Body shops and foundries need to move parts and tools of up to 120 kg between presses, fixtures and conveyors. Doing this with hoists is slow and puts people close to the load. They need a floor-standing six-axis industrial robot arm that works two shifts a day among dust, weld spatter and splashing water. We expect to sell 2,000 a year.

The arm plugs into an existing control cabinet with six servo drives and a 24 V brake supply. It stands on floor plates that are already laid. It is brought in through workshop doors and set down by the plant's own lifting gear. If power fails, it must hold its load where it is.

| Item | Target or limit |
|---|---|
| Payload | 120 kg, centre of mass up to 250 mm before the tool face and 100 mm off its axis |
| Reach, turning axis to wrist centre | 2,400 mm |
| Speed, base and two arm axes | 100°/s |
| Speed, three wrist axes in order | 210, 150, 210°/s |
| Turn on the base | full turn, ±180° |
| Forearm roll and tool turn; tool tilt | at least ±270°; ±100° |
| Return to a taught point | within 0.5 mm |
| Mass | 2,200 kg at most |
| Height for transport | 2,500 mm at most |
| Protection | IP 54 |
| Tool face | ISO 9409-1-125-6-M10 |
| Floor plate | three M30 bolts evenly spaced on a 960 mm circle, one in front; locating sleeves 45 mm across, 12 mm proud, at the rear two |
| Drives | 400 V; 15 A continuous, 30 A peak each |
| Compressed air at the upper arm | 10 bar |
| Power off | holds full load in any pose |
| Works cost without cabinet | €30,000 |

**Design reasoning**

**What 120 kg does at 2.4 m**

The load weighs 1.18 kN. Its centre can lie 450 mm before the tilt axis (200 of hand, 250 of load) and 100 to the side, so its lever is 461 mm and its moment 543 N m. Bent square, the hand puts the same moment on the forearm's roll axis. About the elbow the load pulls with some 2.1 kN m.

I first divide the reach. A lower arm of 950 and a forearm of 1,300, offset upward by 225, give 188 + 950·sin 70° + √(1,300² + 225²) = 2,400 mm with the arm leaning 70° forward. A lower arm of 1,300 with a forearm of 950 reaches about as far. With the shoulder at 900 and the gear case on top, it would stand 2,600 high and fail the door limit. My division stands about 2,250.

**Keeping weight off the elbow**

The simplest elbow has its drive on it. A motor and reducer of this size weigh 87 kg, which at full lean adds 87 × 9.81 × 0.89 = 760 N m to axis 2. I put both arm drives in the frame's cheeks instead. The right one turns the lower arm. The left one turns a 400 mm crank, and a parallel bar carries that motion to the upper arm.

The price is the elbow's freedom: beyond 65° from square the linkage loses its lever, so the controller stops it there. Full reach needs 60°. At 65° the lever is 400·cos 65° = 169 mm, and a peak of 9,000 N m puts 53 kN in the bar. The eyes have about 2,500 mm² of iron beside the bearing, so they see 21 MPa.

The crank also gives me a place for a counterweight behind the shoulder. About 280 kg at some 0.65 m returns about 1.8 kN m to axis 3, of the 2.1 that the load asks and the estimated 1.2 that the upper arm adds.

Axis 2 needs its own help. With an estimated 230 kg of upper arm and 150 kg of lower arm, they and the load ask (120 + 230) × 9.81 × 0.89 + 150 × 9.81 × 0.45 = 3.7 kN m at full lean. Another counterweight for that would weigh some 600 kg and break the mass limit. I hang two spring balancers between the elbow shafts and pins 270 above axis 2.

Each balancer holds two nested springs of 15.1 and 8.7 N/mm. They are compressed by 70 mm when upright and by 284 at full lean, so the pull rises from 1.7 to 6.8 kN. At full lean the pair gives 2 × 6.8 × 0.27 = 3.7 kN m. In between, about 1 kN m of it is left for the motor, and the bar and the balancers themselves add a few hundred N m.

**One drive, three times**

Axes 1 to 3 share one motor, one cycloidal reducer of 171 to 1 and one cast motor flange. Axis 3 could live with less, but 6,000 equal drives a year serve the cost aim better than two sizes. At 100°/s the motor turns at 2,850 rpm, within its 3,000. Its 30 N m gives 5.1 kN m before losses, against 4.4 rated at the joint and 4.41 for the reducer.

The motor's 4.5 kW gives only 15 N m at full speed, or 2.6 kN m at the joint. Without the balancers, axis 2 could not carry its load at speed for long.

On axis 1, the load and upper arm come to about 120 × 2.85² + 230 × 1.6² = 1,560 kg m². The peak torque brings them to speed in about 0.3 s.

Twelve M16 screws on a 130 mm circle hold each reducer's output. At 115 kN each and a friction of 0.12 they hold 10.8 kN m, above the 9.0 peak.

A crossed roller ring of 470 by 620 carries the frame. Reducer 1 has main bearings of its own, so a shim chosen at assembly keeps the two from straining each other. A fixed stop would cost degrees of the full turn. My stop pin slides 50 mm either way, which lets the frame's lug reach ±180°.

**Forearm and wrist**

Motors 5 and 6 could sit behind the elbow and drive through nested shafts. That would take some weight off the wrist but add long shafts and bevel gears, each with its own play. I put motor 5 in the forearm's end and motor 6 in the tilting hand. Only cable then has to pass along the forearm.

That calls for a hollow axis 4. A motor and reducer on its centreline would block the cable, so motor 4 stands to one side and drives through two gear stages, 82 to 1. The cable twists over a metre of tube.

The tube is 160 across with 10 mm walls. The load alone stresses it to about 11 MPa, so stiffness decides: at 120 across with the same wall it would sag 2.5 times as much.

The 0.5 mm target makes gear play adjustable. Two eccentric bushes set the output mesh of axis 4 with its case shut, and three wedges set the idler of axis 5. Play of 0.03 mm at the final gear's 145 mm pitch radius is 0.1 mm at the load.

| Axis | Load asks | Rated at joint | Motor × ratio |
|---|---|---|---|
| 4 | 543 N m | 700 | 10 × 81.6 = 816 |
| 5 | 543 N m | 650 | 7.5 × 111.8 = 838 |
| 6 | 118 N m | 350 | 4.5 × 105 = 472 |

Axis 5 uses a bought hypoid gearbox of 25 to 1 and three spur gears. It is asked for 650 × 17/76 = 145 N m and is rated for 250.

**Iron, and how it is poured**

Welded frames and arms would need much fitting and stress relief at 2,000 a year. Sand casting in ductile iron gives closed, stiff, hollow shapes at a cost that suits the aim. Cores keep the frame's walls near 16 mm and the arm's near 14, which keeps the mass down. Seats get 3 mm of stock, and most outer walls 1.5° of draft. The frame's back pads and stops are cored from inside, so that they freeze with the walls that feed them.

The counterweight is plain cast iron, slotted into slices of 57 mm. The gear cover, the cable cap and the wrist covers are gravity die cast aluminium; the other covers are laser-cut steel sheet. Gears are case-hardened 16MnCr5, ground where they fit. Elbow shafts, balancer pins and bar shafts are 42CrMo4.

**Cables, assembly and service**

The lower cable lies in a 1,780 mm loop round the base's pedestal and rolls as the frame turns. The upper cable climbs inside the lower arm, through entry plates that seal it. A spiral under the left wrist cover takes the tilt of axis 5. An air hose runs with the harness to the upper housing.

The frame is lowered onto the base with reducer 1 already hanging under it. Lower arm and crank are nested and hoisted between the cheeks, and reducers 2 and 3 go in from outside. The upper arm is built on the bench, hoisted in and held by two screwed elbow shafts. Two M10 jack screws push each balancer out to its pins. Motors 2 to 4 come off from outside, and motor 1 is reached under the access cover behind the arm. Motors 5 and 6 are unplugged through a hand hole, and the wrist then comes off as a unit.

**Check against the brief**

- Payload: met on static torque at every axis, by the figures above; the 107 N m to spare on axis 5 carries the hand itself. Bearing and gear life over two shifts a day must be worked out, then tested.
- Reach: met, 2,400 mm.
- Speeds: met. The motors need 2,850, 2,860, 2,790 and 3,680 rpm, within 3,000 and, for axis 6, 4,000. Full rated torque at full speed is available only briefly.
- Ranges: met, ±180° on the base, ±300° roll and tool turn, ±120° tilt.
- Return within 0.5 mm: to be tested. Position is read at the motors, so gear play counts in full.
- Mass: met, 1,870 kg specified. My tally of the parts is nearer 1,950 with oil, so the first arm must be weighed.
- Transport height: met, about 2,250 mm, with the arm locked upright by an M16 screw. Four M24 threads in the frame take swivel eyes for the plant's hoist; the balance point is still to be worked out.
- IP 54: to be tested. It doesn't cover weld spatter: cable sleeves and balancer rods lie bare, and shields aren't in the model yet.
- Tool face and floor plate: met, with six M10 threads on 125 mm, three bolt holes on 960 mm and two 45 mm seats. I estimate 39 kN m on the floor in an emergency stop. That is 39/0.72 = 54 kN on one bolt, still to be tested; the buyer must say what the laid plates bear.
- Drives: met. Held steady, axis 3 asks 2.1 + 1.2 − 1.8 = 1.5 kN m, about 4.4 A of the 15. At peak, 9,000/171 = 53 N m takes about 26 A at 2 N m/A before the reducer's losses, which bring it close to the 30 A limit; the drive's current limit then caps the peak. The brakes draw 4.6 A at 24 V, which the buyer has yet to confirm.
- Air: not shown yet. The couplings are rated for 10 bar; the hose and its union in the frame must be bought to the same rating at the arm's working heat.
- Power off: met. The brakes hold 6.0 kN m on axes 2 and 3, and 980, 1,010 and 525 N m at the wrist.
- Cost: not costed; the parts must be priced against the €30,000 before release. The common drives and the sand castings serve it.

Some weak spots stay open. The base loop bends to a radius of about 45 mm where 50 is usual, so the base needs more room or the loop a cable made for 45. At peak torque the idler's hub sees 2 × 13.7 kN × 30 mm = 0.82 kN m and lifts at about 0.90. A screw's preload scatters by more than that margin, so the hub needs a wider foot or axis 5 a lower peak. The iron behind the frame's drive bores and in the elbow ears freezes last, so I will section the first castings there.

design.py (build123d, millimetres) builds the pieces and their assembly, and ends with product, the parts list, where each made piece names the folder of its shop programs. Its other words: bodies: what moves as one, the first standing still; joins: how the copies of a body hold; joints: a tree, each at 0 in the pose drawn; stops: copies that meet at the end of a range; loops: pins that close a linkage; couples: gears, screws, belts and cables; followers: pushed along until they touch; springs: their two ends; order: each copy with the way it comes from, and how far; show: about six seconds of the product at work; stands: false if it is held, hung or bolted down; mounted: what a wall, door or bench holds; pushed: stays until it is moved on; yearly: how many are made in a year; spec: the ratings, loads, sizes and flows of such a product; drives: what moves each axis; tools: tool points with their payload; unit: two parts of one bought reducer or screw; harnesses: wires and cables with their ends, holds and runs, cut to length; fills: oil, gas, sand, potting or vacuum in a vessel, not drawn. Part 1 of 5:

FILE: design.py
"""Six-axis industrial robot with parallel bar, counterweight and two spring balancers: reach 2.4 m, payload 120 kg."""
import functools
import math
from bisect import bisect
from collections import defaultdict, namedtuple
from itertools import accumulate

from build123d import *


# ---------------------------------------------------------------- sizes
# Links: x to the right, y forward, z up, each in the robot's upright pose
SHOULDER = (188, 900)
LOWER_ARM, CRANK, ELBOW_RISE, FOREARM, HAND = 950, 400, 225, 1300, 200
LEAN_BACK, PITCH_DOWN = 36, 28
STOCK, DRAFT, GASKET, GASKET_SHEET = 3, 1.5, 1, 1.2
PITCH = {4: 0.7, 5: 0.8, 6: 1, 8: 1.25, 10: 1.5, 12: 1.75, 14: 1.5, 16: 2, 20: 1.5, 24: 3, 25: 1.5, 36: 2}
CLEAR = {4: 4.5, 5: 5.5, 6: 6.6, 8: 9, 10: 11, 12: 13.5, 16: 17.5}
HEAD_ROOM = {6: 12, 8: 15, 10: 18, 12: 20, 16: 26}

# Bought drives and bearings
Motor = namedtuple("Motor", "side corner length flange pilot circle screw shaft reach")
MAIN_MOTOR = Motor(180, 230, 250, 18, 114.3, 200, 12, 35, 79)
MOTOR_4 = Motor(130, 164, 225, 12, 110, 145, 8, 30, 33)
MOTOR_5 = Motor(110, 148, 200, 12, 95, 130, 8, 19, 30)
MOTOR_6 = Motor(90, 116, 145, 9, 80, 100, 6, 16, 36)
Reducer = namedtuple("Reducer", "flange body output seat back grip pilot gear circle screw screws")
MAIN_REDUCER = Reducer(370, 328, 280, 96, 120, 105, 100, 46, 348, 12, 16)
REDUCER_6 = Reducer(159, 133, 110, 44, 60, 54, 36, 22, 148, 6, 12)
MAIN_RATIO, HYPOID_RATIO, RATIO_6 = 171, 25, 105
MOTOR_PLATE, OUTPUT_CIRCLE, GREASE_PLUGS, DRAIN_TURN = 26, 130, [(0, -110), (0, 110)], -60
OUTPUT_SEALS, SEAL_WIDTH, SEAL_DEPTH = {"Inner output O-ring": 104, "Outer output O-ring": 150}, 2.8, 1.5  # bores; their cords are 2 thick
Bearing = namedtuple("Bearing", "bore outer width")
B23932, B22216, B22210, B22208 = Bearing(160, 220, 45), Bearing(80, 140, 40), Bearing(50, 90, 28), Bearing(40, 80, 28)  # the last three are the sealed kind
B32013, B32930, B32924, B32916 = Bearing(65, 100, 23), Bearing(150, 210, 38), Bearing(120, 165, 29), Bearing(80, 110, 20)
NJ205, NU206, NUP2207 = Bearing(25, 52, 15), Bearing(30, 62, 16), Bearing(35, 72, 23)
SLEW, SLEW_TRACK, SLEW_STEP = Bearing(470, 620, 55), 545, 5

# Base
FOOT_CIRCLE, FOOT_HEIGHT, FOOT_RADIUS = 960, 100, 56
FOOT_POCKET, FOOT_POCKET_CIRCLE = 54, 832
BASE_SOLE, BASE_FLOOR, DECK, PAD_TOP, BASE_WALL = 8, 26, 280, 294, 16
RING_SEAT, PEDESTAL, PEDESTAL_UNDER, DISC_SHIM = 290, 150, 124, 1
PANEL_FACE, PANEL_X, PANEL_Z, SHEET = 484, 222, 170, 3
STOP_Y, STOP_TRAVEL, STOP_FLOOR, STOP_FOOT, STOP_PAD, STRIP = -385, 50, 274, 90, 15, 12
SWITCH_AT, SWITCH_TURN, SWITCH_GLANDS = (305, -305), 45, (15, 65, 115)
GLIDE_SHEET, GLIDE_RIVET = 1.5, 6

# Frame
FRAME_SEAT, FRAME_FLOOR, FLANGE_RADIUS, NECK = 330, 356, 345, 237
CHEEK_IN, CHEEK_OUT, FRAME_DECK, FRAME_WALL = 150, 262, 690, 16
DRIVE_FACE, HATCH_FACE, HATCH_AT, GLAND_AT = 144, 264, (45, 605), (205, 640)
RAMP_TOP, RAMP_ANGLE = 54, 32
ANCHOR_RISE, HORN_FACE, LIFT_SEAT = 270, 204, 226

# Lower arm, crank, counterweight and bar
ARM_WALL, LEG_IN, EAR_IN, EAR_OUT, LEFT_LEG, SEAL_BOSS = 14, 90, 104, 160, 141, 85
CROTCH_LOW, CROTCH_HIGH, ELBOW_FACE, ELBOW_BEARING = 175, 820, 100, 128
ARM_BUFFER_SEAT, BLOCK_SEAT, BLOCK_PLATE, BLOCK_HEIGHT = 22, 83, 4, 38
PRESS_LAND = 6  # of the crank bearing's outer ring, which its sealing ring leaves bare for the press tube
CRANK_IN, CRANK_OUT, CRANK_HUB, WEB, WEB_UNDER, WEB_TOP, BAR_HALF = 40, 84, 81, 27, -99, -80, 34
TAIL_BUFFER, TAIL_BUFFER_SEAT, TAIL_STEP = 63, -75, -484
WEIGHT_ORIGIN, WEIGHT_TILT, WEIGHT_SEAT, WEIGHT_CREST, WEIGHT_DEPTH, TAIL_PAD = (0, -605, -225), 45, 130, 80, 310, 30
FOLD, TROUGH_D, TROUGH_SLOPE = 67.5, 216, 6  # the elbow's last angle from square, and the troughs in which the balancers then lie
SLOT_WIDTH, SLOT_PITCH = 14, 71  # the foundry pours no wall over 60
BAR_SHAFT, BAR_PRESS, CLAMP_X, CLAMP_WIDTH, CLAMP_LENGTH, CLAMP_HEIGHT, CLAMP_GAP, CLAMP_EDGE = 60, 0.05, 63, 40, 122, 57, 2, 4

# Balancers: z runs down from the upper eye
BALANCER_X, BALANCER_D, BALANCER_WALL, EYE_FOOT, EYE_HALF = 270, 204, 4, 56, 20
TUBE_FROM, TUBE_TO, END_WALL, PISTON_BACK, PISTON_FACE = 72, 600, 594, 84, 104
ROD_D, ROD_BORE, GUIDE_D, GUIDE_BORE, BUSH_PLAY, WIPER = 59.9, 35.3, 31.7, 24, 0.3, 7  # rod and guide are ground; a bush closes by 0.09 when it is pressed in
BALANCER_SHUT = LOWER_ARM - ANCHOR_RISE
Spring = namedtuple("Spring", "wire outer coils free")
OUTER_SPRING, INNER_SPRING = Spring(16, 180, 10, 560), Spring(12, 132, 14, 540)  # wound to opposite hands
SPRING_STEP, GUIDE_RING_D, GUIDE_RING_LENGTH, GREASE_TURN = 10, 70, 20, 45
SNAP_WIDTH, SNAP_THICK, SNAP_GROOVE_D, SNAP_GROOVE = 2.3, 1.5, 71.2, 1.6  # snap ring SB 70 and its groove

# Upper arm: y runs forward from the elbow
CASE_BACK, CASE_FLOOR, NOSE, MOTOR_4_FACE, GLAND_WALL, COVER_BACK, CAP_BACK = 290, 205, 170, -175, 324, 350, 408
REAR_BEARING, FRONT_BEARING, TUBE_D, TUBE_END, WRIST_BACK = -176, 118, 160, 680, 280
Gear = namedtuple("Gear", "module teeth shift backlash", defaults=[0.015])  # tooth counts
PINION_4, WHEEL_4, SHAFT_4, FINAL_4 = Gear(1.25, 13, 0.4), Gear(1.25, 128, -0.4), Gear(2.5, 14, 0.3), Gear(2.5, 116, -0.3)
PINION_5, IDLER_5, FINAL_5 = Gear(2.5, 17, 0), Gear(2.5, 38, 0), Gear(2.5, 76, 0)
LAY_ANGLE, IDLER_RISE = 20, 12
ECCENTRIC, ECCENTRIC_D, ECCENTRIC_FIT, GEAR_SHOULDER = 0.15, 62, 61.97, 207
BUSH_DEPTH, BUSH_WALL, STEM_D, STEM_LENGTH, STEM_WASHER, BUSH_CAP, BUSH_CAP_THICK = 22, 9, 12, 29, 6, 32, 7
PINION_SHANK, PINION_GRIP = 14, 28
CASE_SEAL, CASE_SEAL_SEAT, CASE_SEAL_CORE, CASE_SEAL_LIP, NOSE_ROOM = Bearing(125, 155, 12), -159, 148, 6, -165  # keeps the gear oil out of the housing's nose

# Wrist: from its centre
FORK_IN, FORK_OUT, TILT_FACE, TRUNNION_SEAT, TILT_FRONT, ADAPTER, COVER_DEPTH = 87, 115, 84, 80, 96, 16, 42
DISC_D, DISC_THICK, GEARBOX_SIDE, GEARBOX_FLANGE, TILT_SHIM = 160, 28, 110, 18, 0.5
TAPER_D, TAPER_MOUTH, TAPER_TIP, DRAW_SEAT = 29, 50, -16, -34  # the wrist pinion's cone of 1 in 10
HUB_FLOOR, HUB_FOOT, HUB_FLAT, HUB_SCREW_SEAT, IDLER_SEAT = 95, 30, 27, 133, 120
WEDGE_LEVEL, WEDGE_HEIGHT, WEDGE_WIDTH, WEDGE_THIN, WEDGE_SLOPE, WEDGE_STUD, WEDGE_TURNS = 97, 9, 16, 14, 20, HUB_FLAT + 7, (0, 120, 240)


# ---------------------------------------------------------------- sides, outlines and features
class Side(namedtuple("Side", "way u v origin", defaults=[(0, 0, 0)])):
    """One side of a piece: u and v lie in it, and a level is measured outward along its way."""

    def at(self, u, v, level):
        return Vector(self.origin) + Vector(self.u) * u + Vector(self.v) * v + Vector(self.way) * level

    def place(self, u, v, level, spin=0):
        return Plane(self.at(u, v, level), self.u, self.way).location * Rot(0, 0, spin)


X, Y, Z = (1, 0, 0), (0, 1, 0), (0, 0, 1)
RIGHT, LEFT = Side(X, Y, Z), Side((-1, 0, 0), Y, Z)
FRONT, REAR = Side(Y, X, Z), Side((0, -1, 0), X, Z)
TOP, BOTTOM = Side(Z, X, Y), Side((0, 0, -1), X, Y)
BOTH, CENTRE, FLIP = (RIGHT, LEFT), (0, 0), Rot(180, 0, 0)


def housing_fit(bearing):
    """The bore for an outer ring, M7."""
    return round(bearing.outer - (0.01 if bearing.outer <= 80 else 0.02), 2)


def shaft_fit(bearing):
    """The journal for an inner ring, k5."""
    return round(bearing.bore + (0.01 if bearing.bore < 65 else 0.02), 2)


def polar(radius, angle, centre=CENTRE):
    return centre[0] + radius * math.cos(math.radians(angle)), centre[1] + radius * math.sin(math.radians(angle))


def ring(d, count, start=0, centre=CENTRE):
    return [polar(d / 2, start + 360 * k / count, centre) for k in range(count)]


def grid(us, vs, centre=CENTRE):
    return [(centre[0] + u, centre[1] + v) for u in us for v in vs]


def shifted(places, centre):
    return [(centre[0] + u, centre[1] + v) for u, v in places]


def disc(d, centre=CENTRE):
    """An outline is a belt laid anticlockwise round circles (u, v, radius); a negative radius is a hollow corner."""
    return [(*centre, d / 2)]


def oblong(u0, u1, v0, v1, r=0):
    return [(u0 + r, v0 + r, r), (u1 - r, v0 + r, r), (u1 - r, v1 - r, r), (u0 + r, v1 - r, r)]


def plate(width, height, r, centre=CENTRE):
    return oblong(centre[0] - width / 2, centre[0] + width / 2, centre[1] - height / 2, centre[1] + height / 2, r)


def grown(outline, by):
    return [(u, v, r + by) for u, v, r in outline]


def corners(points):
    """The outline of an anticlockwise polygon whose corners (u, v, radius) are rounded."""
    outline = []
    for before, (u, v, r), after in zip(points[-1:] + points, points, points[1:] + points[:1]):
        a, b = (Vector(p[0] - u, p[1] - v).normalized() for p in (before, after))
        centre = Vector(u, v) + (a + b) * (r / abs(a.cross(b).Z))
        outline.append((centre.X, centre.Y, math.copysign(r, b.cross(a).Z)))
    return outline


def spans(outline):
    """Each circle of an outline with the angles at which the belt meets and leaves it."""
    if len(outline) == 1:
        return [(outline[0], 0, 360)]
    leave = [math.degrees(math.atan2(b[1] - a[1], b[0] - a[0]) - math.acos((a[2] - b[2]) / math.dist(a[:2], b[:2])))
             for a, b in zip(outline, outline[1:] + outline[:1])]
    return [(c, a, a + (b - a) % 360 - 360 * (c[2] < 0)) for c, a, b in zip(outline, leave[-1:] + leave, leave)]


def sketch(side, level, outline):
    if len(outline) == 1:
        return Face(Wire.make_circle(outline[0][2], Plane(side.place(*outline[0][:2], level))))
    arcs = [[side.at(*polar(c[2], t, c), level) for t in (a, (a + b) / 2, b)] for c, a, b in spans(outline)]
    edges = []
    for arc, following in zip(arcs, arcs[1:] + arcs[:1]):
        if (arc[0] - arc[2]).length > 1e-6:
            edges.append(Edge.make_three_point_arc(*arc))
        edges.append(Edge.make_line(arc[2], following[0]))
    return Face(Wire(edges))


def prism(side, outline, start, end):
    return Solid.extrude(sketch(side, start, outline), Vector(side.way) * (end - start))


def slab(side, outline, start, end, edge=0, draft=DRAFT):
    """A drafted extrusion whose far edge is rounded."""
    base, way = sketch(side, start, outline), Vector(side.way) * (end - start)
    solid = Solid.extrude_taper(base if base.normal_at().dot(way) > 0 else -base, way, draft)
    return solid.fillet(edge, solid.faces().sort_by(Axis((0, 0, 0), way))[-1].edges()) if edge else solid


def cushion(side, outline, start, end, edge):
    """An extrusion with both edges rounded, as a core box gives it."""
    solid = prism(side, outline, start, end)
    ends = solid.faces().sort_by(Axis((0, 0, 0), side.way))
    return solid.fillet(edge, [*ends[0].edges(), *ends[-1].edges()])


def chamfered(profile):
    """The points of a profile of corners (radius, level) or (radius, level, chamfer)."""
    points = []
    for before, here, after in zip(profile[-1:] + profile, profile, profile[1:] + profile[:1]):
        if len(here) == 2:
            points.append(here)
        else:
            points += [tuple(h + (o - h) * here[2] / math.dist(here[:2], other[:2]) for h, o in zip(here[:2], other)) for other in (before, after)]
    return points


def half_section(profile):
    return sketch(REAR, 0, [(r, z, 0) for r, z in chamfered(profile)])


def spun(side, centre, profile):
    """A cast round: an anticlockwise profile of corners (radius, level, fillet) revolved about the side's way."""
    return Solid.revolve(sketch(REAR, 0, corners(profile)), 360, Axis.Z).moved(side.place(*centre, 0, 40))


Cut = namedtuple("Cut", "kind side places d top floor more")
CUTS, PROFILES, _building = defaultdict(list), {}, []


def piece(make):
    """Builds a piece once, and keeps its machined features and its turned profile for the programs."""
    @functools.cache
    @functools.wraps(make)
    def build(*sizes):
        _building.append(make.__name__)
        part = make(*sizes)
        _building.pop()
        return part
    return build


def turned(profile):
    PROFILES[_building[-1]] = profile
    return half_section(profile)


def machine(cut, tools):
    CUTS[_building[-1]].append(cut)
    add(tools, mode=Mode.SUBTRACT)


def face(side, outline, level, height=STOCK + 1, inner=None):
    """A face or pocket milled down to level; inside inner there is no metal to cut."""
    machine(Cut("face", side, outline, 0, level + height, level, inner), prism(side, outline, level, level + height))


def bore(side, centre, d, top, floor, cored=0, lead=0.6, through=False):
    """A seat that fits, with a lead-in; cored is the hole that is there before."""
    mouth = [(d / 2, top - lead), (d / 2 + lead, top)] if lead else [(d / 2, top)]
    tool = Solid.revolve(half_section([(0, floor), (d / 2, floor), *mouth, (0, top)]), 360, Axis.Z)
    machine(Cut("bore", side, [centre], d, top, floor, (cored, lead, through)), tool.moved(side.place(*centre, 0)))


def holes(side, places, d, top, floor, kind="drill"):
    """Holes of one size: "drill", "ream", or "sink" for a flat counterbore or spot face."""
    machine(Cut(kind, side, places, d, top, floor, None), [prism(side, disc(d, p), floor, top) for p in places])


def tapped(side, places, d, top, depth, through=False):
    """Metric threads; a blind one is drilled three pitches deeper."""
    floor = top - depth - (0 if through else 3 * PITCH[d])
    core = [] if through else [((d - PITCH[d]) / 2, floor), ((d - PITCH[d]) / 2, top - depth)]
    tool = Solid.revolve(half_section([(0, floor), *core, (d / 2, top - depth), (d / 2, top), (0, top)]), 360, Axis.Z)
    machine(Cut("tap", side, places, d, top, floor, (depth, through)), [tool.moved(side.place(*p, 0)) for p in places])


def counterbored(side, places, screw, top, seat, floor):
    holes(side, places, CLEAR[screw], top, floor)
    holes(side, places, HEAD_ROOM[screw], top, seat, "sink")


def section(x, y0, y1, half, n):
    """A cast section across x: y0 to y1 wide at the parting, half high to each side; n is 2 for an ellipse, 6 for nearly square."""
    y, wide, edges = (y0 + y1) / 2, (y1 - y0) / 2, []
    lean = math.tan(math.radians(DRAFT)) * half * min(n - 2, 1)
    for high in (half, -half):
        turns = [k * math.pi / 400 for k in range(401)]
        rise = [abs(math.sin(t)) ** (2 / n) if 0 < k < 400 else 0 for k, t in enumerate(turns)]
        fine = [Vector(x, y + (wide - lean * r) * math.copysign(abs(math.cos(t)) ** (2 / n), math.cos(t)), high * r) for t, r in zip(turns, rise)]
        run = [0, *accumulate((b - a).length for a, b in zip(fine, fine[1:]))]
        spots = [(bisect(run, s := run[-1] * k / 12) - 1, s) for k in range(1, 12)]
        points = [fine[0], *(fine[i] + (fine[i + 1] - fine[i]) * ((s - run[i]) / (run[i + 1] - run[i])) for i, s in spots), fine[-1]]
        ways = [Vector(0, -lean, way * high).normalized() * (run[-1] / 12) for way in (1, -1)]
        edges.append(Edge.make_spline(points, ways, parameters=list(range(13)), scale=False))
    return Wire(edges)


def flowing(rows, at, wall=0, count=16):
    """A smooth loft through rows (x, y0, y1, half, n), taken at even steps so that it doesn't bulge; with wall, the room inside it."""
    rows = [(x, y0 + wall, y1 - wall, half - wall, n) for x, y0, y1, half, n in rows]
    steps = [math.hypot(b[0] - a[0], max(abs(v - u) for u, v in zip(a[1:4], b[1:4]))) for a, b in zip(rows, rows[1:])]
    rates = [[(v - u) / h for u, v in zip(a, b)] for a, b, h in zip(rows, rows[1:], steps)]
    slopes = [rates[0], *([2 * p * q / (p + q) if p * q > 0 else 0 for p, q in zip(a, b)] for a, b in zip(rates, rates[1:])), rates[-1]]
    wires = []
    for i in range(count):
        s, k = i * sum(steps) / (count - 1), 0
        while k < len(steps) - 1 and s > steps[k]:
            s, k = s - steps[k], k + 1
        t, h = s / steps[k], steps[k]
        row = [(1 + 2 * t) * (1 - t) ** 2 * a + t * (1 - t) ** 2 * h * p + t * t * (3 - 2 * t) * b + t * t * (t - 1) * h * q
               for a, b, p, q in zip(rows[k], rows[k + 1], slopes[k], slopes[k + 1])]
        wires.append(section(*row).moved(at.location))
    return Solid.make_loft(wires)


def barrel(x, wide, radius, n, way):
    """Rows that close a loft as a barrel about the joint at x."""
    return [(x + way * polar(radius, a)[0], -wide, wide, polar(radius, a)[1], n) for a in (10, 20, 35, 50, 70, 90)][::-way]


def tip_radius(gear):
    return gear.module * (gear.teeth / 2 + 1 + gear.shift)


def centres(a, b):
    return a.module * (a.teeth + b.teeth) / 2


def tooth_gaps(gear, level):
    """The sketch of all that the hob takes from a blank: 20 degree involutes, a tooth on +x."""
    m, count, angle = gear.module, gear.teeth, math.radians(20)
    base, root, tip = m * count / 2 * math.cos(angle), tip_radius(gear) - 2.25 * m, tip_radius(gear) + 0.05
    half = (m * (math.pi / 2 + 2 * gear.shift * math.tan(angle)) - gear.backlash) / (m * count) + math.tan(angle) - angle
    foot = max(base, root)
    radii = [foot + (tip - foot) * k for k in (0, 0.15, 0.4, 0.7, 1)]
    flank = [(r, math.degrees(half - math.tan(a := math.acos(base / r)) + a)) for r in radii]
    edges = []
    for k in range(count):
        def point(r, a):
            return Vector(*polar(r, a + 360 * k / count), level)
        for s in (-1, 1):
            edges.append(Edge.make_spline([point(r, s * a) for r, a in flank]))
            if root < base:
                edges.append(Edge.make_line(point(root, s * flank[0][1]), point(base, s * flank[0][1])))
        edges.append(Edge.make_line(point(tip, -flank[-1][1]), point(tip, flank[-1][1])))
        edges.append(Edge.make_line(point(root, flank[0][1]), point(root, 360 / count - flank[0][1])))
    return Face(Wire.make_circle(tip + 2, Plane.XY.offset(level)), [Wire(edges)])


# ---------------------------------------------------------------- hole patterns and slanted sides
FEET = ring(FOOT_CIRCLE, 3, 90)
SLEW_OUTER_HOLES, SLEW_INNER_HOLES = ring(586, 16, 11.25), ring(504, 16, 11.25)
DISC_HOLES, OUTPUT_HOLES = ring(230, 12, 15), ring(OUTPUT_CIRCLE, 12, 15)
PANELS, PANEL_HOLES = grid((-PANEL_X, PANEL_X), (PANEL_Z,)), grid((-72, 72), (-72, 72))
SOCKETS, SOCKET_HOLES = grid((-40, 40), (8,)), grid((-16, 16), (-51.5, 51.5))  # Han 16 B panel cut-out
INLETS = ("Panel socket", "Hood"), ("Signal socket", "Signal hood")
ROUND_SOCKET, AIR_COUPLING, SPARE_HOLES, PANEL_EARTH = (-42, 28), (0, -28), grid((-5, 20, 45), (35,)), (0, -72)
STRIPS, STRIP_HOLES = grid((0,), (STOP_Y - 45, STOP_Y + 45)), grid((-90, -45, 45, 90), (-2,))
STRIP_SCREWS, EARTH_SCREW = grid((-90, -45, 45, 90), (-47, 47), (0, STOP_Y)), (-262, -400)
SWITCH_HOLES = [polar(d, SWITCH_TURN, SWITCH_AT) for d in (-125, -25)]
GLIDE_RIVETS = [polar(222, a) for a in (-67.5, 0, 67.5, 135)]
BASE_CLAMP, FRAME_CLAMP, NECK_CLAMP, BRANCH_CLAMP, CLAMP_OFFSET = (0, -300), (0, -212), (-150, 20), (0, 150), 44
CLAMP_EARS, ARM_EARTH, EARTH_WASHER = grid((-CLAMP_OFFSET, CLAMP_OFFSET), (0,)), (-56, 46), 0.7
CLAMP_SLANT, SLANT_GRIP = 45, 18
FOREARM_CLAMP, FOREARM_NECK, CHEEK_CLAMP = (0, 16), 72, (-100, -58)
CLIP_TURN, CLIP_RADIUS, CLIP_REACH, CLIP_HEIGHT, TRUNNION_TOP = -20, 54, 11, 11, FORK_OUT + 7
HAND_HOLE, HAND_HOLE_FACE, HAND_HOLE_SCREWS = (0, 158), 97, grid((-44, 44), (-90, 0, 90))
HATCH_HOLES, BOARD_HOLES = grid((-106, 0, 106), (-61, 61)), grid((-60, 60), (-35, 35))
BOARD_AT, BOARD_SIZE, BOARD_THICK, STANDOFF = (-24, 0), (132, 82), 1.6, 10
BATTERY_AT, BATTERY_HOLES = (70, 0), grid((0,), (-42, 42))
BUTTONS, RELEASE_HOLES, RELEASE_SOCKET = grid((-40, 0, 40), (-18, 18)), grid((-66, 66), (-32, 32)), 34
RAMP = Side((0, *polar(1, 90 + RAMP_ANGLE)), X, (0, *polar(1, RAMP_ANGLE)), (0, RAMP_TOP, FRAME_DECK))
RAMP_HOLES, DECK_HOLES = grid((-134, 134), (-235, -60)), grid((-134, 134), (100,))
ANCHOR = (SHOULDER[0], SHOULDER[1] + ANCHOR_RISE)
BACK_PADS, BACK_PAD = grid((-189, 189), (744,)), 238
PAD_POCKET, STOP_POCKETS, STOP_POCKET, STOP_POCKET_TOP = (44, 20), grid((-135, 135), (SHOULDER[0],)), (30, 56), 711
ARM_BUFFERS, CRANK_BUFFERS, BUFFER_SEAT = grid((-122, 122), (-187, 187)), grid((-114, 114), (-240,)), -66
TAIL_BUFFERS = grid((-50, 50), (-526,))
BLOCK_AT, BLOCK_HOLES, NIPPLE = (0, 475), grid((-46, 46), (0,)), (1 + B23932.width / 2 - LEFT_LEG, 0)
LIFTS, LIFT_HOLES = [Side((0, *polar(1, a)), X, (0, *polar(1, a - 90)), (0, *SHOULDER)) for a in (30, 150)], grid((-180, 180), (0,))  # for four M24 swivel eyes
ARM_LOCK = (-55, 232)  # an M16 screw through the right horn locks the upright arm for transport and service
LOCK_BOSS = 32  # it joins the two walls of the right leg, so that the thread of the lock stays out of the sealed hollow
DRAIN_SIDE = Side((*polar(1, DRAIN_TURN), 0), (*polar(1, DRAIN_TURN + 90), 0), Z)
# At zero, a 6 mm pin passes through both links of axes 1 and 5, and a two-pin gauge drops into the holes of axes 4 and 6
ZERO_PIN, ZERO_1, ZERO_5, ZERO_SPAN = 6, (0, 317), (68, 0), 112
MARK_LEVEL, MARK_HOLES, ARM_MARK, CRANK_MARK = polar(165, 10)[0], grid((0,), (-15, 15)), (102, 0), (-58, 0)  # calibration plates under both hubs
POINTERS, POINTER_HOLES = grid((88, -62), (SHOULDER[0],)), grid((0,), (20, 38))
ARM_CABLE_LOW, ARM_CABLE_HIGH, CORE_HOLE, CORE_SEAT = (0, 72), (0, 0), (0, 500), 87
TUBE_THREADS = [(LEFT, (0, 390)), (LEFT, (0, 520)), (FRONT, (0, 560))]  # for the user's hose clamps; plugged
WEIGHT = Pos(WEIGHT_ORIGIN) * Rot(-WEIGHT_TILT, 0, 180)
TAIL_IN = Side((0, *polar(1, WEIGHT_TILT)), X, (0, *polar(1, 90 + WEIGHT_TILT)), WEIGHT_ORIGIN)
TAIL_OUT = TAIL_IN._replace(way=(0, *polar(-1, WEIGHT_TILT)))
WEIGHT_HOLES = grid((-114, 114), (125, 230))
CLAMP_SPAN = (-42, 42)
CLAMP_HOLES = grid((-CLAMP_X, CLAMP_X), CLAMP_SPAN)
TUBE_AXIS = (0, ELBOW_RISE)
LAY_AXIS = polar(centres(SHAFT_4, FINAL_4), LAY_ANGLE, TUBE_AXIS)
BUSH_TURN = LAY_ANGLE + 90  # the eccentric bushes are drawn in the middle of their range
BUSH_AXIS = polar(-ECCENTRIC, BUSH_TURN, LAY_AXIS)
MOTOR_4_AXIS = polar(centres(PINION_4, WHEEL_4), -LAY_ANGLE, LAY_AXIS)
MOTOR_4_PAD = FRONT._replace(origin=(MOTOR_4_AXIS[0], MOTOR_4_FACE, MOTOR_4_AXIS[1]))
GEAR_CASE = [(0, 230, 171), (265, 155, 44), (255, 275, 54), (195, 335, 64)]
GEAR_ROOM = [(*TUBE_AXIS, 151), *grown(GEAR_CASE[1:], -20)]
CASE_HOLES = [*(polar(162, a, GEAR_CASE[0]) for a in (95, 140, 185, 225, 270)), (150, 96), (288, 128), (300, 215), (290, 303), (205, 389), (95, 391)]
CASE_DOWELS, FILLER, FILLER_SEAT, DRAIN = [polar(162, 162, GEAR_CASE[0]), (300, 178)], (140, -248), 396, (160, 126)
SET_SCREWS, HOUSING_CLAMP, EAR_CLAMP, AIR_OUTLET = grid((-87, 87), (0,)), (-222, 40), (44, 64), (-305, 36)
CAP_HOLES, LOAD_HOLES = grid((-62, 44), (165, 285)), grid((-90, 90), (185, 265))
TUBE_CIRCLE, WRIST_CIRCLE, FLANGE_DOWEL = 182, 214, 8
TUBE_HOLES, WRIST_HOLES, TRUNNION_HOLES, TILT_PINS = ring(TUBE_CIRCLE, 12, 15), ring(WRIST_CIRCLE, 12, 15), ring(58, 8, 22.5), ring(64, 4)
TUBE_DOWEL, WRIST_DOWEL = (TUBE_CIRCLE / 2, 0), (0, -WRIST_CIRCLE / 2)  # one in each forearm flange; they keep the zero of axis 4
IDLER_AXIS = (-math.sqrt(centres(IDLER_5, FINAL_5) ** 2 - IDLER_RISE ** 2), IDLER_RISE)  # off the line, so that shifting it closes both meshes
PINION_5_AXIS = (IDLER_AXIS[0] - math.sqrt(centres(PINION_5, IDLER_5) ** 2 - IDLER_RISE ** 2), 0)
RETAINERS = ring(NU206.outer + 14, 2, 90, PINION_5_AXIS)
DROP = [(0, 0, 124), (-208, 0, 68)]
DROP_HOLES = [*(polar(117, a) for a in (0, 52, 105, -105, -52)), *(polar(61, a, DROP[1]) for a in (108, 180, -108)), *grid((-128,), (-86, 86))]
GEARBOX_HOLES, WRIST_CABLE, WRIST_PLUG = grid((-68, 68), (-28, 28)), (0, 72), ZERO_5
TOOL_HOLES, TOOL_PIN = ring(125, 6, 0), polar(125 / 2, -90)  # ISO 9409-1-125-6-M10


def motor_holes(motor, centre=CENTRE):
    return ring(motor.circle, 4, 45, centre)


def case_holes(reducer, centre=CENTRE):
    return ring(reducer.circle, reducer.screws, 45 + 180 / reducer.screws, centre)


# ---------------------------------------------------------------- base
BASE_HALF = [(118, -510, 30), (134, -480, 12), (328, -480, 45), (338, -170, 40), (452, -130, 60), (425, 170, 300), (150, 400, 150)]
BASE_PLAN = corners(BASE_HALF + [(-x, y, r) for x, y, r in reversed(BASE_HALF)])
SWITCH_PAD = [(*p, 20) for p in SWITCH_HOLES]


@functools.cache
def base_skin():
    with BuildPart() as skin:
        add(slab(TOP, BASE_PLAN[2:-2], BASE_SOLE, DECK, 24))
        add(slab(TOP, oblong(-128, 128, -512, -400, 30), BASE_SOLE, DECK - 2, 16))
        for angle, foot in zip((90, 210, 330), FEET):
            add(slab(TOP, [(*foot, FOOT_RADIUS), (*polar(330, angle), 90)], BASE_SOLE, FOOT_HEIGHT + STOCK, 8))
            add(slab(TOP, disc(2 * FOOT_RADIUS - 6, foot), BASE_SOLE, -STOCK, draft=5))
        for pad in (disc(656), plate(250, 142, 14, (0, STOP_Y)), SWITCH_PAD):
            add(slab(TOP, pad, DECK - 10, PAD_TOP + STOCK, draft=3))
        for centre in PANELS:
            add(slab(REAR, plate(168, 168, 12, centre), PANEL_FACE - 22, PANEL_FACE))
    return skin.part


@functools.cache
def base_room():
    """The ring-shaped room in which the harness rolls, with its windows"""
    with BuildPart() as room:
        add(cushion(TOP, grown(BASE_PLAN[2:-2], -BASE_WALL - 5), BASE_FLOOR, DECK - 18, 16))
        add(spun(TOP, CENTRE, [(0, 10, 0), (220, 10, 0), (220, BASE_FLOOR, 0), (186, BASE_FLOOR, 20), (160, PEDESTAL + STOCK, 0), (0, PEDESTAL + STOCK, 0)]), mode=Mode.SUBTRACT)
        add(spun(TOP, CENTRE, [(250, 252, 0), (316, 252, 8), (346, 275, 0), (250, 275, 0)]), mode=Mode.SUBTRACT)
        add(slab(TOP, plate(250, 134, 24, (0, STOP_Y)), 270, 256, draft=20), mode=Mode.SUBTRACT)
        add(slab(TOP, disc(536), 240, PAD_TOP + 50))
        for centre in PANELS:
            add(prism(REAR, plate(134, 128, 18, (centre[0], centre[1] + 5)), 440, PANEL_FACE + 20))
    return room.part


@functools.cache
def base_hollows():
    """The hollow under the pedestal, and the bolt holes and pockets of the feet."""
    under = [(0, -30, 0), (170, -30, 0), (168, 14, 0), (143, PEDESTAL_UNDER - STOCK, 8), (47, PEDESTAL_UNDER - STOCK, 0), (47, 165, 0), (0, 165, 0)]
    return [spun(TOP, CENTRE, under), *(prism(TOP, disc(35, foot), -30, FOOT_HEIGHT + 25) for foot in FEET),
            *(slab(TOP, disc(FOOT_POCKET, p), -30, 72, 12) for p in ring(FOOT_POCKET_CIRCLE, 3, 90))]


@piece
def make_base():
    with BuildPart() as base:
        add(base_skin())
        add(base_room(), mode=Mode.SUBTRACT)
        add(base_hollows(), mode=Mode.SUBTRACT)
        for foot in FEET:
            face(BOTTOM, disc(2 * FOOT_RADIUS + 4, foot), 0)
            face(TOP, disc(64, foot), FOOT_HEIGHT)
        for foot in FEET[1:]:
            bore(BOTTOM, foot, 45, 0, -15, cored=35)  # seats of the two locating sleeves
        face(TOP, disc(664), PAD_TOP, inner=disc(524))
        face(TOP, plate(258, 150, 14, (0, STOP_Y)), PAD_TOP)
        face(TOP, grown(SWITCH_PAD, 4), PAD_TOP)
        bore(TOP, CENTRE, SLEW.outer + 0.2, PAD_TOP, RING_SEAT, cored=524)
        face(TOP, plate(2 * (STOP_TRAVEL + STOP_PAD) + STOP_FOOT, 65, 11, (0, STOP_Y)), STOP_FLOOR, PAD_TOP - STOP_FLOOR)
        face(TOP, disc(330), PEDESTAL, inner=disc(90))
        bore(TOP, CENTRE, 100, PEDESTAL, PEDESTAL_UNDER - STOCK, cored=94, through=True)
        holes(BOTTOM, DISC_HOLES, CLEAR[16], STOCK - PEDESTAL_UNDER, -PEDESTAL - STOCK)
        holes(BOTTOM, DISC_HOLES, HEAD_ROOM[16], STOCK - PEDESTAL_UNDER, -PEDESTAL_UNDER, "sink")
        holes(BOTTOM, SLEW_INNER_HOLES, 22, -BASE_SOLE, -BASE_FLOOR)  # for the driver
        holes(BOTTOM, GLIDE_RIVETS, GLIDE_RIVET, -BASE_SOLE, -BASE_FLOOR)
        tapped(TOP, SLEW_OUTER_HOLES, 12, RING_SEAT, 22)
        tapped(TOP, STRIP_SCREWS, 12, PAD_TOP, 21)
        tapped(TOP, SWITCH_HOLES, 8, PAD_TOP, 16)
        holes(TOP, [ZERO_1], ZERO_PIN, PAD_TOP, PAD_TOP - 12, "ream")
        tapped(BOTTOM, [EARTH_SCREW], 6, -BASE_SOLE, BASE_FLOOR - BASE_SOLE, through=True)
        tapped(BOTTOM, [BASE_CLAMP], 10, -BASE_SOLE, BASE_FLOOR - BASE_SOLE, through=True)
        tapped(REAR, [(x + u, z + v) for x, z in PANELS for u, v in PANEL_HOLES] + shifted([PANEL_EARTH], PANELS[0]), 6, PANEL_FACE, 11)
    return base.part


# ---------------------------------------------------------------- frame
UPRIGHT = Plane((0, 0, 0), x_dir=Z, z_dir=(-1, 0, 0))
TUB = [(400, -NECK, NECK, NECK, 2), (470, -NECK, 240, NECK, 2.1), (560, -242, 275, 238, 3), (660, -244, 325, 238, 4.5), (770, -240, 345, 236, 6)]
CHEEK = [(-50, 555, 60), (170, 565, 70), (*SHOULDER, 222), (-70, 770, 70)]
CHEEK_ROOM = [(-50, 555, 41), (170, 565, 51), (270, 750, 40), (10, 860, 20), (-70, 770, 51)]


def saddle(wall):
    """The gap between the cheeks, over the sloping back and the deck, widened by wall."""
    foot = polar(-500, RAMP_ANGLE, (RAMP_TOP, FRAME_DECK))
    outline = corners([(*foot, 0), (RAMP_TOP, FRAME_DECK, 30), (480, FRAME_DECK, 0), (480, 1280, 0), (foot[0], 1280, 0)])
    return prism(RIGHT, grown(outline, wall), -CHEEK_IN - wall, CHEEK_IN + wall)


@functools.cache
def frame_skin():
    ring_top = RING_SEAT + SLEW.width + SLEW_STEP
    with BuildPart() as skin:
        add(flowing(TUB, UPRIGHT, count=12))
        add(spun(TOP, CENTRE, [(0, FRAME_SEAT - 7, 0), (238, FRAME_SEAT - 7, 0), (238, ring_top - STOCK, 0), (272, ring_top - STOCK, 0), (278, 380, 8),
                               (322, 378, 8), (326, 352, 3), (FLANGE_RADIUS, 352, 4), (FLANGE_RADIUS, 398, 16), (243, 406, 14), (228, 440, 0), (0, 440, 0)]))
        add(cushion(TOP, [(0, 3 - STOP_Y, 16), (-22, 334, 8), (22, 334, 8)], 353, 386, 3))  # the lug that meets the stop pin
        cam = half_section([(328, 346), (343, 346), (343, 360), (328, 360)])
        add(Solid.revolve(cam, 60, Axis.Z).rotate(Axis.Z, SWITCH_TURN - 120))  # the land that the position switch senses
        for side in BOTH:
            add(slab(side, CHEEK, CHEEK_IN - 10, CHEEK_OUT, 22))
            add(slab(side, [(SHOULDER[0], 1010, 150), (*ANCHOR, 48)], CHEEK_IN - 8, HORN_FACE - 3, 10))
            add(slab(side, disc(70, ANCHOR), HORN_FACE - 10, HORN_FACE + STOCK))
            add(spun(side, SHOULDER, [(0, 230, 0), (211, 230, 0), (207, 274, 7), (0, 274, 0)]))
            add(slab(side, plate(234, 144, 14, HATCH_AT), CHEEK_OUT - 10, HATCH_FACE + STOCK))
            add(slab(side, disc(44, GLAND_AT), CHEEK_OUT - 10, HATCH_FACE + STOCK))
        add([slab(side, disc(54, p), LIFT_SEAT - 16, LIFT_SEAT) for side in LIFTS for p in LIFT_HOLES])
        add([slab(REAR, plate(72, 46, 6, p), BACK_PAD - 70, BACK_PAD, 2) for p in BACK_PADS])
        add([slab(REAR, plate(54, 28, 4, p), BACK_PAD + 1, BACK_PAD - 3, draft=10) for p in BACK_PADS], mode=Mode.SUBTRACT)
        add(saddle(0), mode=Mode.SUBTRACT)
        split(bisect_by=Plane.XY.offset(ANCHOR[1] + 42), keep=Keep.BOTTOM)  # flats to stand on for the first cut
        stop = corners([(*polar(225, -103, SHOULDER), 0), (*polar(225, -77, SHOULDER), 0), (*polar(176, -77, SHOULDER), 4), (*polar(176, -103, SHOULDER), 4)])
        for side in BOTH:
            add(prism(side, stop, 104, CHEEK_IN + 4))  # the stops of axis 2
    return skin.part


@functools.cache
def frame_room():
    """The neck with the bay of motor 1, and the hollow cheeks"""
    with BuildPart() as room:
        add(flowing([(FRAME_FLOOR, *TUB[0][1:]), *TUB[1:-1], (TUB[-1][0] - FRAME_WALL, *TUB[-1][1:])], UPRIGHT, FRAME_WALL, 12))
        add(saddle(FRAME_WALL), mode=Mode.SUBTRACT)
        for side in BOTH:
            add(cushion(side, CHEEK_ROOM, CHEEK_IN + FRAME_WALL + 2, CHEEK_OUT - FRAME_WALL, 8))
            add(prism(side, plate(196, 104, 14, HATCH_AT), 230, HATCH_FACE + 30))
        add(prism(RIGHT, disc(404, SHOULDER), -300, 300), mode=Mode.SUBTRACT)
        add(prism(TOP, oblong(-120, 120, -165, 112, 36), 480, FRAME_DECK + 20))
        add(prism(TOP, disc(48, (0, SHOULDER[0])), 640, FRAME_DECK + 20))
        add(prism(TOP, disc(250), FRAME_SEAT - 30, FRAME_FLOOR + 10))
        add(prism(TOP, [(*polar(214, 205), 17), (*polar(214, 232), 17)], FRAME_SEAT - 30, FRAME_FLOOR + 22))
        # The back pads and the stops of axis 2 are cored from inside, so that they freeze with the walls that feed them.
        add([slab(REAR, plate(*PAD_POCKET, 6, p), BACK_PAD - 90, BACK_PAD - FRAME_WALL, 4) for p in BACK_PADS])
        add([slab(TOP, plate(*STOP_POCKET, 8, p), FRAME_DECK - 2 * FRAME_WALL, STOP_POCKET_TOP, 6) for p in STOP_POCKETS])
    return room.part


@functools.cache
def frame_barrels():
    seat = DRIVE_FACE + MAIN_REDUCER.seat + STOCK
    return [spun(side, SHOULDER, [(0, 140, 0), (168, 140, 0), (168, 196, 0), (161, 204, 0), (161, seat, 0), (190, seat, 0), (193, 300, 0), (0, 300, 0)]) for side in BOTH]


@piece
def make_frame():
    seat = DRIVE_FACE + MAIN_REDUCER.seat
    with BuildPart() as frame:
        add(frame_skin())
        add(frame_room(), mode=Mode.SUBTRACT)
        add(frame_barrels(), mode=Mode.SUBTRACT)
        face(BOTTOM, disc(484), 4 - FRAME_SEAT, inner=disc(244))
        spigot(BOTTOM, SLEW.bore - 0.16, 556, 4 - FRAME_SEAT, -RING_SEAT - SLEW.width - SLEW_STEP)
        bore(BOTTOM, CENTRE, MAIN_REDUCER.flange, 4 - FRAME_SEAT, -FRAME_SEAT, cored=244)
        tapped(BOTTOM, SLEW_INNER_HOLES, 12, -RING_SEAT - SLEW.width - SLEW_STEP, 22)
        tapped(BOTTOM, case_holes(MAIN_REDUCER), 12, -FRAME_SEAT, FRAME_FLOOR - FRAME_SEAT, through=True)
        tapped(BOTTOM, [NECK_CLAMP, BRANCH_CLAMP], 10, -FRAME_SEAT, FRAME_FLOOR - FRAME_SEAT, through=True)
        tapped(BOTTOM, [FRAME_CLAMP], 10, 4 - FRAME_SEAT, FRAME_FLOOR + 4 - FRAME_SEAT, through=True)
        for side in BOTH:
            face(side, disc(376, SHOULDER), seat, inner=disc(316, SHOULDER))
            bore(side, SHOULDER, MAIN_REDUCER.body + 0.1, seat, 196, cored=322, through=True)
            tapped(side, case_holes(MAIN_REDUCER, SHOULDER), 12, seat, 24)
            face(side, disc(76, ANCHOR), HORN_FACE)
            bore(side, ANCHOR, 45, HORN_FACE, HORN_FACE - 18)
            tapped(side, [ANCHOR], 36, HORN_FACE - 18, HORN_FACE - 18 - CHEEK_IN, through=True)
            face(side, plate(240, 150, 14, HATCH_AT), HATCH_FACE, inner=plate(190, 98, 14, HATCH_AT))
            tapped(side, grid((-106, 0, 106), (-61, 61), HATCH_AT), 6, HATCH_FACE, 11)
            face(side, disc(50, GLAND_AT), HATCH_FACE)
            tapped(side, [GLAND_AT], 25, HATCH_FACE, HATCH_FACE - CHEEK_OUT + FRAME_WALL, through=True)
        for side in LIFTS:
            tapped(side, LIFT_HOLES, 24, LIFT_SEAT, 36)
        holes(RIGHT, shifted([ARM_LOCK], SHOULDER), CLEAR[16], HORN_FACE, CHEEK_IN)
        holes(BOTTOM, [ZERO_1], ZERO_PIN, -372, -404, "ream")
        tapped(RAMP, RAMP_HOLES, 6, 0, FRAME_WALL, through=True)
        tapped(TOP, DECK_HOLES + [p for at in POINTERS for p in shifted(POINTER_HOLES, at)], 6, FRAME_DECK, FRAME_WALL, through=True)
        tapped(TOP, [(v, SHOULDER[0] + u) for u, v in CLAMP_EARS], 8, FRAME_DECK, FRAME_WALL, through=True)
    return frame.part


def spigot(side, d, outer, top, floor):
    """A pilot of diameter d with a lead-in, and the seat round it."""
    tool = Solid.revolve(half_section([(d / 2, floor), (outer / 2, floor), (outer / 2, top), (d / 2 - 0.6, top), (d / 2, top - 0.6)]), 360, Axis.Z)
    machine(Cut("spigot", side, [CENTRE], d, top, floor, outer), tool.moved(side.place(0, 0, 0)))


@functools.cache
def motor_flange_skin():
    rim, top = MAIN_REDUCER.flange / 2 + STOCK, MOTOR_PLATE + STOCK
    return spun(TOP, CENTRE, [(28, 7, 0), (54, 7, 3), (56, -STOCK, 0), (rim, -STOCK, 0), (rim + 1, 7, 0), (rim, top, 0), (54, top, 0), (52, MOTOR_PLATE - 7, 3), (29, MOTOR_PLATE - 7, 0)])


@piece
def make_motor_flange():
    with BuildPart() as flange:
        add(motor_flange_skin())
        face(BOTTOM, disc(384), 0, inner=disc(108))
        bore(BOTTOM, CENTRE, 300.1, 0, -5, cored=108)
        face(TOP, disc(384), MOTOR_PLATE, inner=disc(104))
        spigot(TOP, MAIN_REDUCER.flange - 0.2, 392, MOTOR_PLATE, -0.5)
        bore(TOP, CENTRE, MAIN_MOTOR.pilot + 0.06, MOTOR_PLATE, MOTOR_PLATE - 5, cored=102)
        face(TOP, disc(110), MOTOR_PLATE - 6.4, 2, inner=disc(96))  # the motor's pilot squeezes an O-ring here
        holes(BOTTOM, case_holes(MAIN_REDUCER), CLEAR[12], 0, -MOTOR_PLATE)
        tapped(TOP, motor_holes(MAIN_MOTOR), 12, MOTOR_PLATE, MOTOR_PLATE - 5, through=True)
        tapped(TOP, GREASE_PLUGS, 14, MOTOR_PLATE, MOTOR_PLATE - 5, through=True)  # grease goes in at one and out at the other
    return flange.part


# ---------------------------------------------------------------- lower arm, crank, counterweight and bar
ALONG_ARM = Plane((0, 0, 0), x_dir=Z, z_dir=Y)

ARM_SHANK = [(130, -139, 139, 150, 6), (330, -143, 143, 116, 5.5), (560, -157, 157, 86, 5), (830, -157, 157, 80, 5.5)]


def low_fork(wall):
    outline = corners([(-260, -230, 12), (260, -230, 12), (260, CROTCH_LOW, 12), (18, CROTCH_LOW, 20), (-BLOCK_SEAT, 392, 60), (-BLOCK_SEAT, 700, 12), (-260, 700, 12)])
    fork = cushion(RIGHT, grown(outline, wall), -LEG_IN - wall, LEG_IN + wall, 5 + wall)
    return fork if wall else fork - slab(LEFT, disc(232), LEG_IN + 1, SEAL_BOSS, draft=20)


def high_fork(wall):
    return prism(FRONT, grown(oblong(-EAR_IN, EAR_IN, CROTCH_HIGH, LOWER_ARM + 140, 20), wall), -150, 150)


@functools.cache
def lower_arm_skin():
    with BuildPart() as skin:
        add(flowing(barrel(0, 138, 165, 6, -1) + ARM_SHANK + barrel(LOWER_ARM, 157, 80, 6, 1), ALONG_ARM, count=44))
        for side, hub in ((RIGHT, DRIVE_FACE), (LEFT, LEFT_LEG)):
            add(spun(side, CENTRE, [(0, 100, 0), (146, 100, 0), (136, hub + STOCK, 0), (0, hub + STOCK, 0)]))
            add(spun(side, (0, LOWER_ARM), [(0, 110, 0), (71, 110, 0), (66, EAR_OUT + STOCK, 0), (0, EAR_OUT + STOCK, 0)]))
            add(prism(side, corners([(-209, ARM_BUFFER_SEAT, 0), (209, ARM_BUFFER_SEAT, 0), (203, 54, 10), (110, 122, 0), (-110, 122, 0), (-203, 54, 10)]), 101, 140))
    return skin.part


@functools.cache
def lower_arm_room():
    with BuildPart() as room:
        add(flowing(ARM_SHANK, ALONG_ARM, ARM_WALL, 10))
        add([low_fork(ARM_WALL), high_fork(ARM_WALL)], mode=Mode.SUBTRACT)
        add(prism(RIGHT, disc(LOCK_BOSS, ARM_LOCK), LEG_IN, DRIVE_FACE), mode=Mode.SUBTRACT)
        add(prism(TOP, disc(62, ARM_CABLE_LOW), CROTCH_LOW - 20, CROTCH_LOW + 40))
        add(prism(TOP, disc(62, ARM_CABLE_HIGH), CROTCH_HIGH - 40, CROTCH_HIGH + 20))
        add(prism(FRONT, disc(62, CORE_HOLE), 60, CORE_SEAT + 1))
        add(slab(FRONT, disc(76, CORE_HOLE), CORE_SEAT, CORE_SEAT + 25))
    return room.part


@functools.cache
def lower_arm_eyes():
    return [prism(RIGHT, disc(84), 60, 180), prism(LEFT, disc(194), 60, 180), prism(RIGHT, disc(84, (0, LOWER_ARM)), -190, 190)]


@piece
def make_lower_arm():
    elbow = (0, LOWER_ARM)
    with BuildPart() as arm:
        add(lower_arm_skin())
        add([low_fork(0), high_fork(0)], mode=Mode.SUBTRACT)
        add(lower_arm_room(), mode=Mode.SUBTRACT)
        add(lower_arm_eyes(), mode=Mode.SUBTRACT)
        face(RIGHT, disc(284), DRIVE_FACE, inner=disc(80))
        bore(RIGHT, CENTRE, MAIN_REDUCER.pilot, DRIVE_FACE, DRIVE_FACE - 14, cored=84)
        bore(RIGHT, CENTRE, 90, DRIVE_FACE - 14, LEG_IN, cored=84, through=True)
        tapped(RIGHT, OUTPUT_HOLES, 16, DRIVE_FACE, 30)
        face(LEFT, disc(284), LEFT_LEG, inner=disc(190))
        bore(LEFT, CENTRE, housing_fit(B23932), LEFT_LEG, LEFT_LEG - 1 - B23932.width, cored=194)
        bore(LEFT, CENTRE, 200, LEFT_LEG - 1 - B23932.width, SEAL_BOSS, cored=194, through=True)
        tapped(BOTTOM, [NIPPLE], 6, MARK_LEVEL, 8)
        holes(BOTTOM, [NIPPLE], 5, MARK_LEVEL, B23932.outer / 2 - 1)  # to the groove in the bearing's outer ring
        tapped(RIGHT, [ARM_LOCK], 16, DRIVE_FACE, DRIVE_FACE - LEG_IN, through=True)
        tapped(REAR, shifted(BLOCK_HOLES, BLOCK_AT), 8, BLOCK_SEAT, ARM_WALL, through=True)
        for side in BOTH:
            face(side, disc(142, elbow), EAR_OUT, inner=disc(80, elbow))
            bore(side, elbow, housing_fit(B32013), EAR_OUT, ELBOW_BEARING, cored=84)
            bore(side, elbow, 90, ELBOW_BEARING, EAR_IN, cored=84, through=True)
        tapped(BOTTOM, ARM_BUFFERS, 10, -ARM_BUFFER_SEAT, 18)
        tapped(BOTTOM, shifted(MARK_HOLES, ARM_MARK), 4, MARK_LEVEL, 8)
        tapped(BOTTOM, shifted(CLAMP_EARS, ARM_CABLE_LOW), 8, -CROTCH_LOW, ARM_WALL, through=True)
        tapped(TOP, shifted(CLAMP_EARS, ARM_CABLE_HIGH), 8, CROTCH_HIGH, ARM_WALL, through=True)
        tapped(TOP, [ARM_EARTH], 6, CROTCH_HIGH, ARM_WALL, through=True)
    return arm.part


@functools.cache
def crank_skin():
    plates = [(0, 0, 125), (-200, 228, -150), (-662, 50, 16), (-536, -78, 20), (-170, -248, -150)]
    with BuildPart() as skin:
        for side, hub in ((RIGHT, CRANK_OUT), (LEFT, CRANK_HUB)):
            add(slab(side, plates, 0, CRANK_OUT - 4, 8))
            add(slab(side, disc(200), 70, hub + STOCK, draft=5))
            add(slab(side, disc(100, (-CRANK, 0)), 70, CRANK_OUT + STOCK, draft=5))
            add(prism(side, oblong(-262, -218, WEB_UNDER + 5, BUFFER_SEAT, 4), 60, 134))
        add(slab(LEFT, [(0, -70, 50), (-20, -MARK_LEVEL - 2, 4), (20, -MARK_LEVEL - 2, 4)], 0, CRANK_OUT - 12, 2))
        add(cushion(TOP, oblong(-136, 136, -535, -215, 16), WEB_UNDER, WEB_TOP, 5))
        add(cushion(TOP, oblong(-135, 135, -556, TAIL_STEP + 14, 16), WEB_TOP - 8, TAIL_BUFFER_SEAT + 24, 5))
        add(prism(TAIL_IN, oblong(-138, 138, 30, 260, 16), WEIGHT_SEAT + 5, WEIGHT_SEAT + TAIL_PAD + 2))
        add([prism(TAIL_IN, plate(36, 198, 12, (x, 153)), WEIGHT_SEAT - STOCK, WEIGHT_SEAT + 5) for x in (-111, 111)])
        add(prism(RIGHT, oblong(-620, TAIL_STEP, -160, TAIL_BUFFER_SEAT, 6), -150, 150), mode=Mode.SUBTRACT)  # the seat of the buffers of axis 3
    return skin.part


@functools.cache
def crank_gap():
    """The room between the crank's two plates, for the bar's eye and the cable, with the cored eyes."""
    with BuildPart() as gap:
        add(prism(FRONT, oblong(-CRANK_IN, CRANK_IN, WEB_UNDER + WEB, 180, 5), TAIL_STEP + WEB, 180))
        add(prism(FRONT, oblong(-CRANK_IN, CRANK_IN, TAIL_BUFFER_SEAT + WEB, 180, 5), -720, -CRANK))
        add(prism(TAIL_IN, oblong(-200, 200, -450, 230), -200, WEIGHT_SEAT + TAIL_PAD + 2), mode=Mode.SUBTRACT)
        add(prism(RIGHT, oblong(-215, 180, -180, 0), -CRANK_IN, CRANK_IN))
        add(prism(LEFT, oblong(-40, 40, -180, -MARK_LEVEL), 0, CRANK_OUT))
        add(prism(RIGHT, disc(126), 0, 120))
        add(prism(LEFT, disc(74), 0, 120))
        add(prism(RIGHT, disc(BAR_SHAFT - 2 * STOCK, (-CRANK, 0)), -120, 120))
    return gap.part


@piece
def make_crank():
    with BuildPart() as crank:
        add(crank_skin())
        add(crank_gap(), mode=Mode.SUBTRACT)
        for side, hub, cored in ((RIGHT, CRANK_OUT, 120), (LEFT, CRANK_HUB, 70)):
            face(side, disc(206), hub, inner=disc(cored))
            face(side, disc(106, (-CRANK, 0)), CRANK_OUT)
            for level, start in ((WEIGHT_SEAT - 11, 50), (WEIGHT_SEAT + TAIL_PAD + 11, 110)):
                face(side, [(p.Y, p.Z, 11) for p in (TAIL_IN.at(0, v, level) for v in (start, 264))], 90, 49)
            bore(side, (-CRANK, 0), BAR_SHAFT, CRANK_OUT, CRANK_IN, cored=BAR_SHAFT - 2 * STOCK, through=True)
        bore(RIGHT, CENTRE, housing_fit(B22216), CRANK_OUT, CRANK_OUT - B22216.width, cored=126)
        bore(LEFT, CENTRE, 80, CRANK_HUB, CRANK_IN, cored=74, through=True)
        tapped(LEFT, OUTPUT_HOLES, 16, CRANK_HUB, CRANK_HUB - CRANK_IN, through=True)
        tapped(TOP, CRANK_BUFFERS, 8, BUFFER_SEAT, 16)
        tapped(BOTTOM, TAIL_BUFFERS, 10, -TAIL_BUFFER_SEAT, 18)
        tapped(BOTTOM, shifted(MARK_HOLES, CRANK_MARK), 4, MARK_LEVEL, 8)
        holes(TAIL_OUT, WEIGHT_HOLES, CLEAR[16], -WEIGHT_SEAT, -WEIGHT_SEAT - TAIL_PAD - 2)
    return crank.part


def arch(level, half, foot, spring, apex):
    """A section of the counterweight: straight below and at the sides, arched above."""
    radius = (half ** 2 + (apex - spring) ** 2) / (2 * (apex - spring))
    corner = math.sqrt((radius - 14.2) ** 2 - (half - 14) ** 2) + apex - radius
    points = [(-half + 14, foot), (half - 14, foot), (half - 4, foot + 4), (half, foot + 14), (half, corner), (half - 1.5, corner + 6), (half - 6, corner + 11.5), (0, apex)]
    p = [Vector(x, y, level) for x, y in points + [(-x, y) for x, y in points[-2:1:-1]]]
    arcs = [Edge.make_three_point_arc(p[k], p[k + 1], p[(k + 2) % 13]) for k in (1, 4, 6, 8, 11)]
    return Wire([Edge.make_line(p[0], p[1]), arcs[0], Edge.make_line(p[3], p[4]), *arcs[1:4], Edge.make_line(p[10], p[11]), arcs[4]])


def balancer_trough(x):
    """The room that a balancer needs when the elbow is folded onto its buffers, at any angle of axis 2"""
    elbow = (WEIGHT.inverse() * Pos(0, *polar(LOWER_ARM, 90 + FOLD))).position
    along = Side((0, *polar(1, 180 - TROUGH_SLOPE)), X, (0, *polar(1, 90 - TROUGH_SLOPE)), elbow)
    return prism(along, [(x, 0, TROUGH_D / 2), (x, 150, TROUGH_D / 2 + 6)], 100, 700)


@functools.cache
def counterweight_skin():
    with BuildPart() as skin:
        add(Solid.make_loft([arch(0, 406, -10, 212, 354), arch(6, 413, -16, 222, 366), arch(WEIGHT_CREST, 416, -20, 296, 440), arch(WEIGHT_DEPTH, 404, -8, 190, 240)], ruled=True))
        add(slab(TOP, disc(770, (0, -222)), -1, 22, draft=8), mode=Mode.SUBTRACT)  # clears the turntable when the arm points up
        add([balancer_trough(x) for x in (-BALANCER_X, BALANCER_X)], mode=Mode.SUBTRACT)
    return skin.part


@functools.cache
def counterweight_room():
    """The bay for the crank and the lower arm, the bar's notch, and the slope that passes the frame."""
    with BuildPart() as room:
        add(prism(RIGHT, corners([(-70, -30, 0), (3, -30, 0), (118, 340, 0), (-70, 340, 0)]), -450, 450))
        add(prism(FRONT, corners([(-146, WEIGHT_SEAT + STOCK, 0), (146, WEIGHT_SEAT + STOCK, 0), (150, 200, 0), (172, 240, 20), (172, 340, 0),
                                  (-172, 340, 0), (-172, 240, 20), (-150, 200, 0)]), 0, 272))
        add(prism(RIGHT, corners([(200, 176, 0), (470, 48, 0), (470, 340, 0), (200, 340, 0)]), -48, 48))
        add(prism(TOP, corners([(-176, -40, 0), (176, -40, 0), (176, 30, 10), (146, 72, 12), (-146, 72, 12), (-176, 30, 10)]), -30, 150))
        for x in range(-5 * SLOT_PITCH, 6 * SLOT_PITCH, SLOT_PITCH):  # every slot is open along its length, for its core and for cleaning
            crest = 390 - x * x // 1100 - 40 * (x == 0)
            top = (150, 320) if abs(x) > 2 * SLOT_PITCH else (262, 196) if x else (200, 180)
            add(cushion(RIGHT, corners([(-10, 56, 16), (crest - 26, 56, 12), (crest, 84, 12), (*top, 16), (-10, top[1], 16)]), x - SLOT_WIDTH / 2, x + SLOT_WIDTH / 2, 4))
    return room.part


@piece
def make_counterweight():
    with BuildPart() as weight:
        add(counterweight_skin())
        add(counterweight_room(), mode=Mode.SUBTRACT)
        face(TOP, oblong(-131, 131, 50, 256, 11), WEIGHT_SEAT)
        tapped(TOP, WEIGHT_HOLES, 16, WEIGHT_SEAT, 32)
        for side in BOTH:
            tapped(side, [(200, 110)], 16, 415, 32)  # for swivel eyes
    return weight.part


@functools.cache
def bar_skin():
    with BuildPart() as skin:
        for side in BOTH:
            add(slab(side, oblong(-45, 45, 0, LOWER_ARM, 10), 0, BAR_HALF - 1, 6))
            add(slab(side, oblong(-27, 27, 85, LOWER_ARM - 85, 26), BAR_HALF + 2, 18, 5, 15), mode=Mode.SUBTRACT)
            for z in (0, LOWER_ARM):
                add(slab(side, disc(126, (0, z)), 0, BAR_HALF + STOCK))
    return skin.part


@functools.cache
def bar_eyes():
    return [prism(RIGHT, disc(76, (0, z)), -60, 60) for z in (0, LOWER_ARM)]


def groove(side, centre, d, bore_d, floor, width):
    """A circlip's groove, DIN 472."""
    machine(Cut("groove", side, [centre], d, floor + width, floor, bore_d), prism(side, disc(d, centre), floor, floor + width))


@piece
def make_parallel_bar():
    with BuildPart() as bar:
        add(bar_skin())
        add(bar_eyes(), mode=Mode.SUBTRACT)
        for eye in ((0, 0), (0, LOWER_ARM)):
            for side in BOTH:
                face(side, disc(132, eye), BAR_HALF, inner=disc(70, eye))
            bore(RIGHT, eye, housing_fit(B22210), BAR_HALF, -B22210.width / 2, cored=76)
            bore(LEFT, eye, 82, BAR_HALF, B22210.width / 2, cored=76, through=True)
            groove(RIGHT, eye, 93.5, housing_fit(B22210), B22210.width / 2, 3.15)
    return bar.part


# ---------------------------------------------------------------- upper arm
DRAIN_SEAT, ELBOW_GAP, LUG_IN, LUG_OUT = 192, 48, CLAMP_X - CLAMP_WIDTH / 2, CLAMP_X + CLAMP_WIDTH / 2
ALONG_TUBE = Plane((0, 0, ELBOW_RISE), x_dir=Y, z_dir=Z)
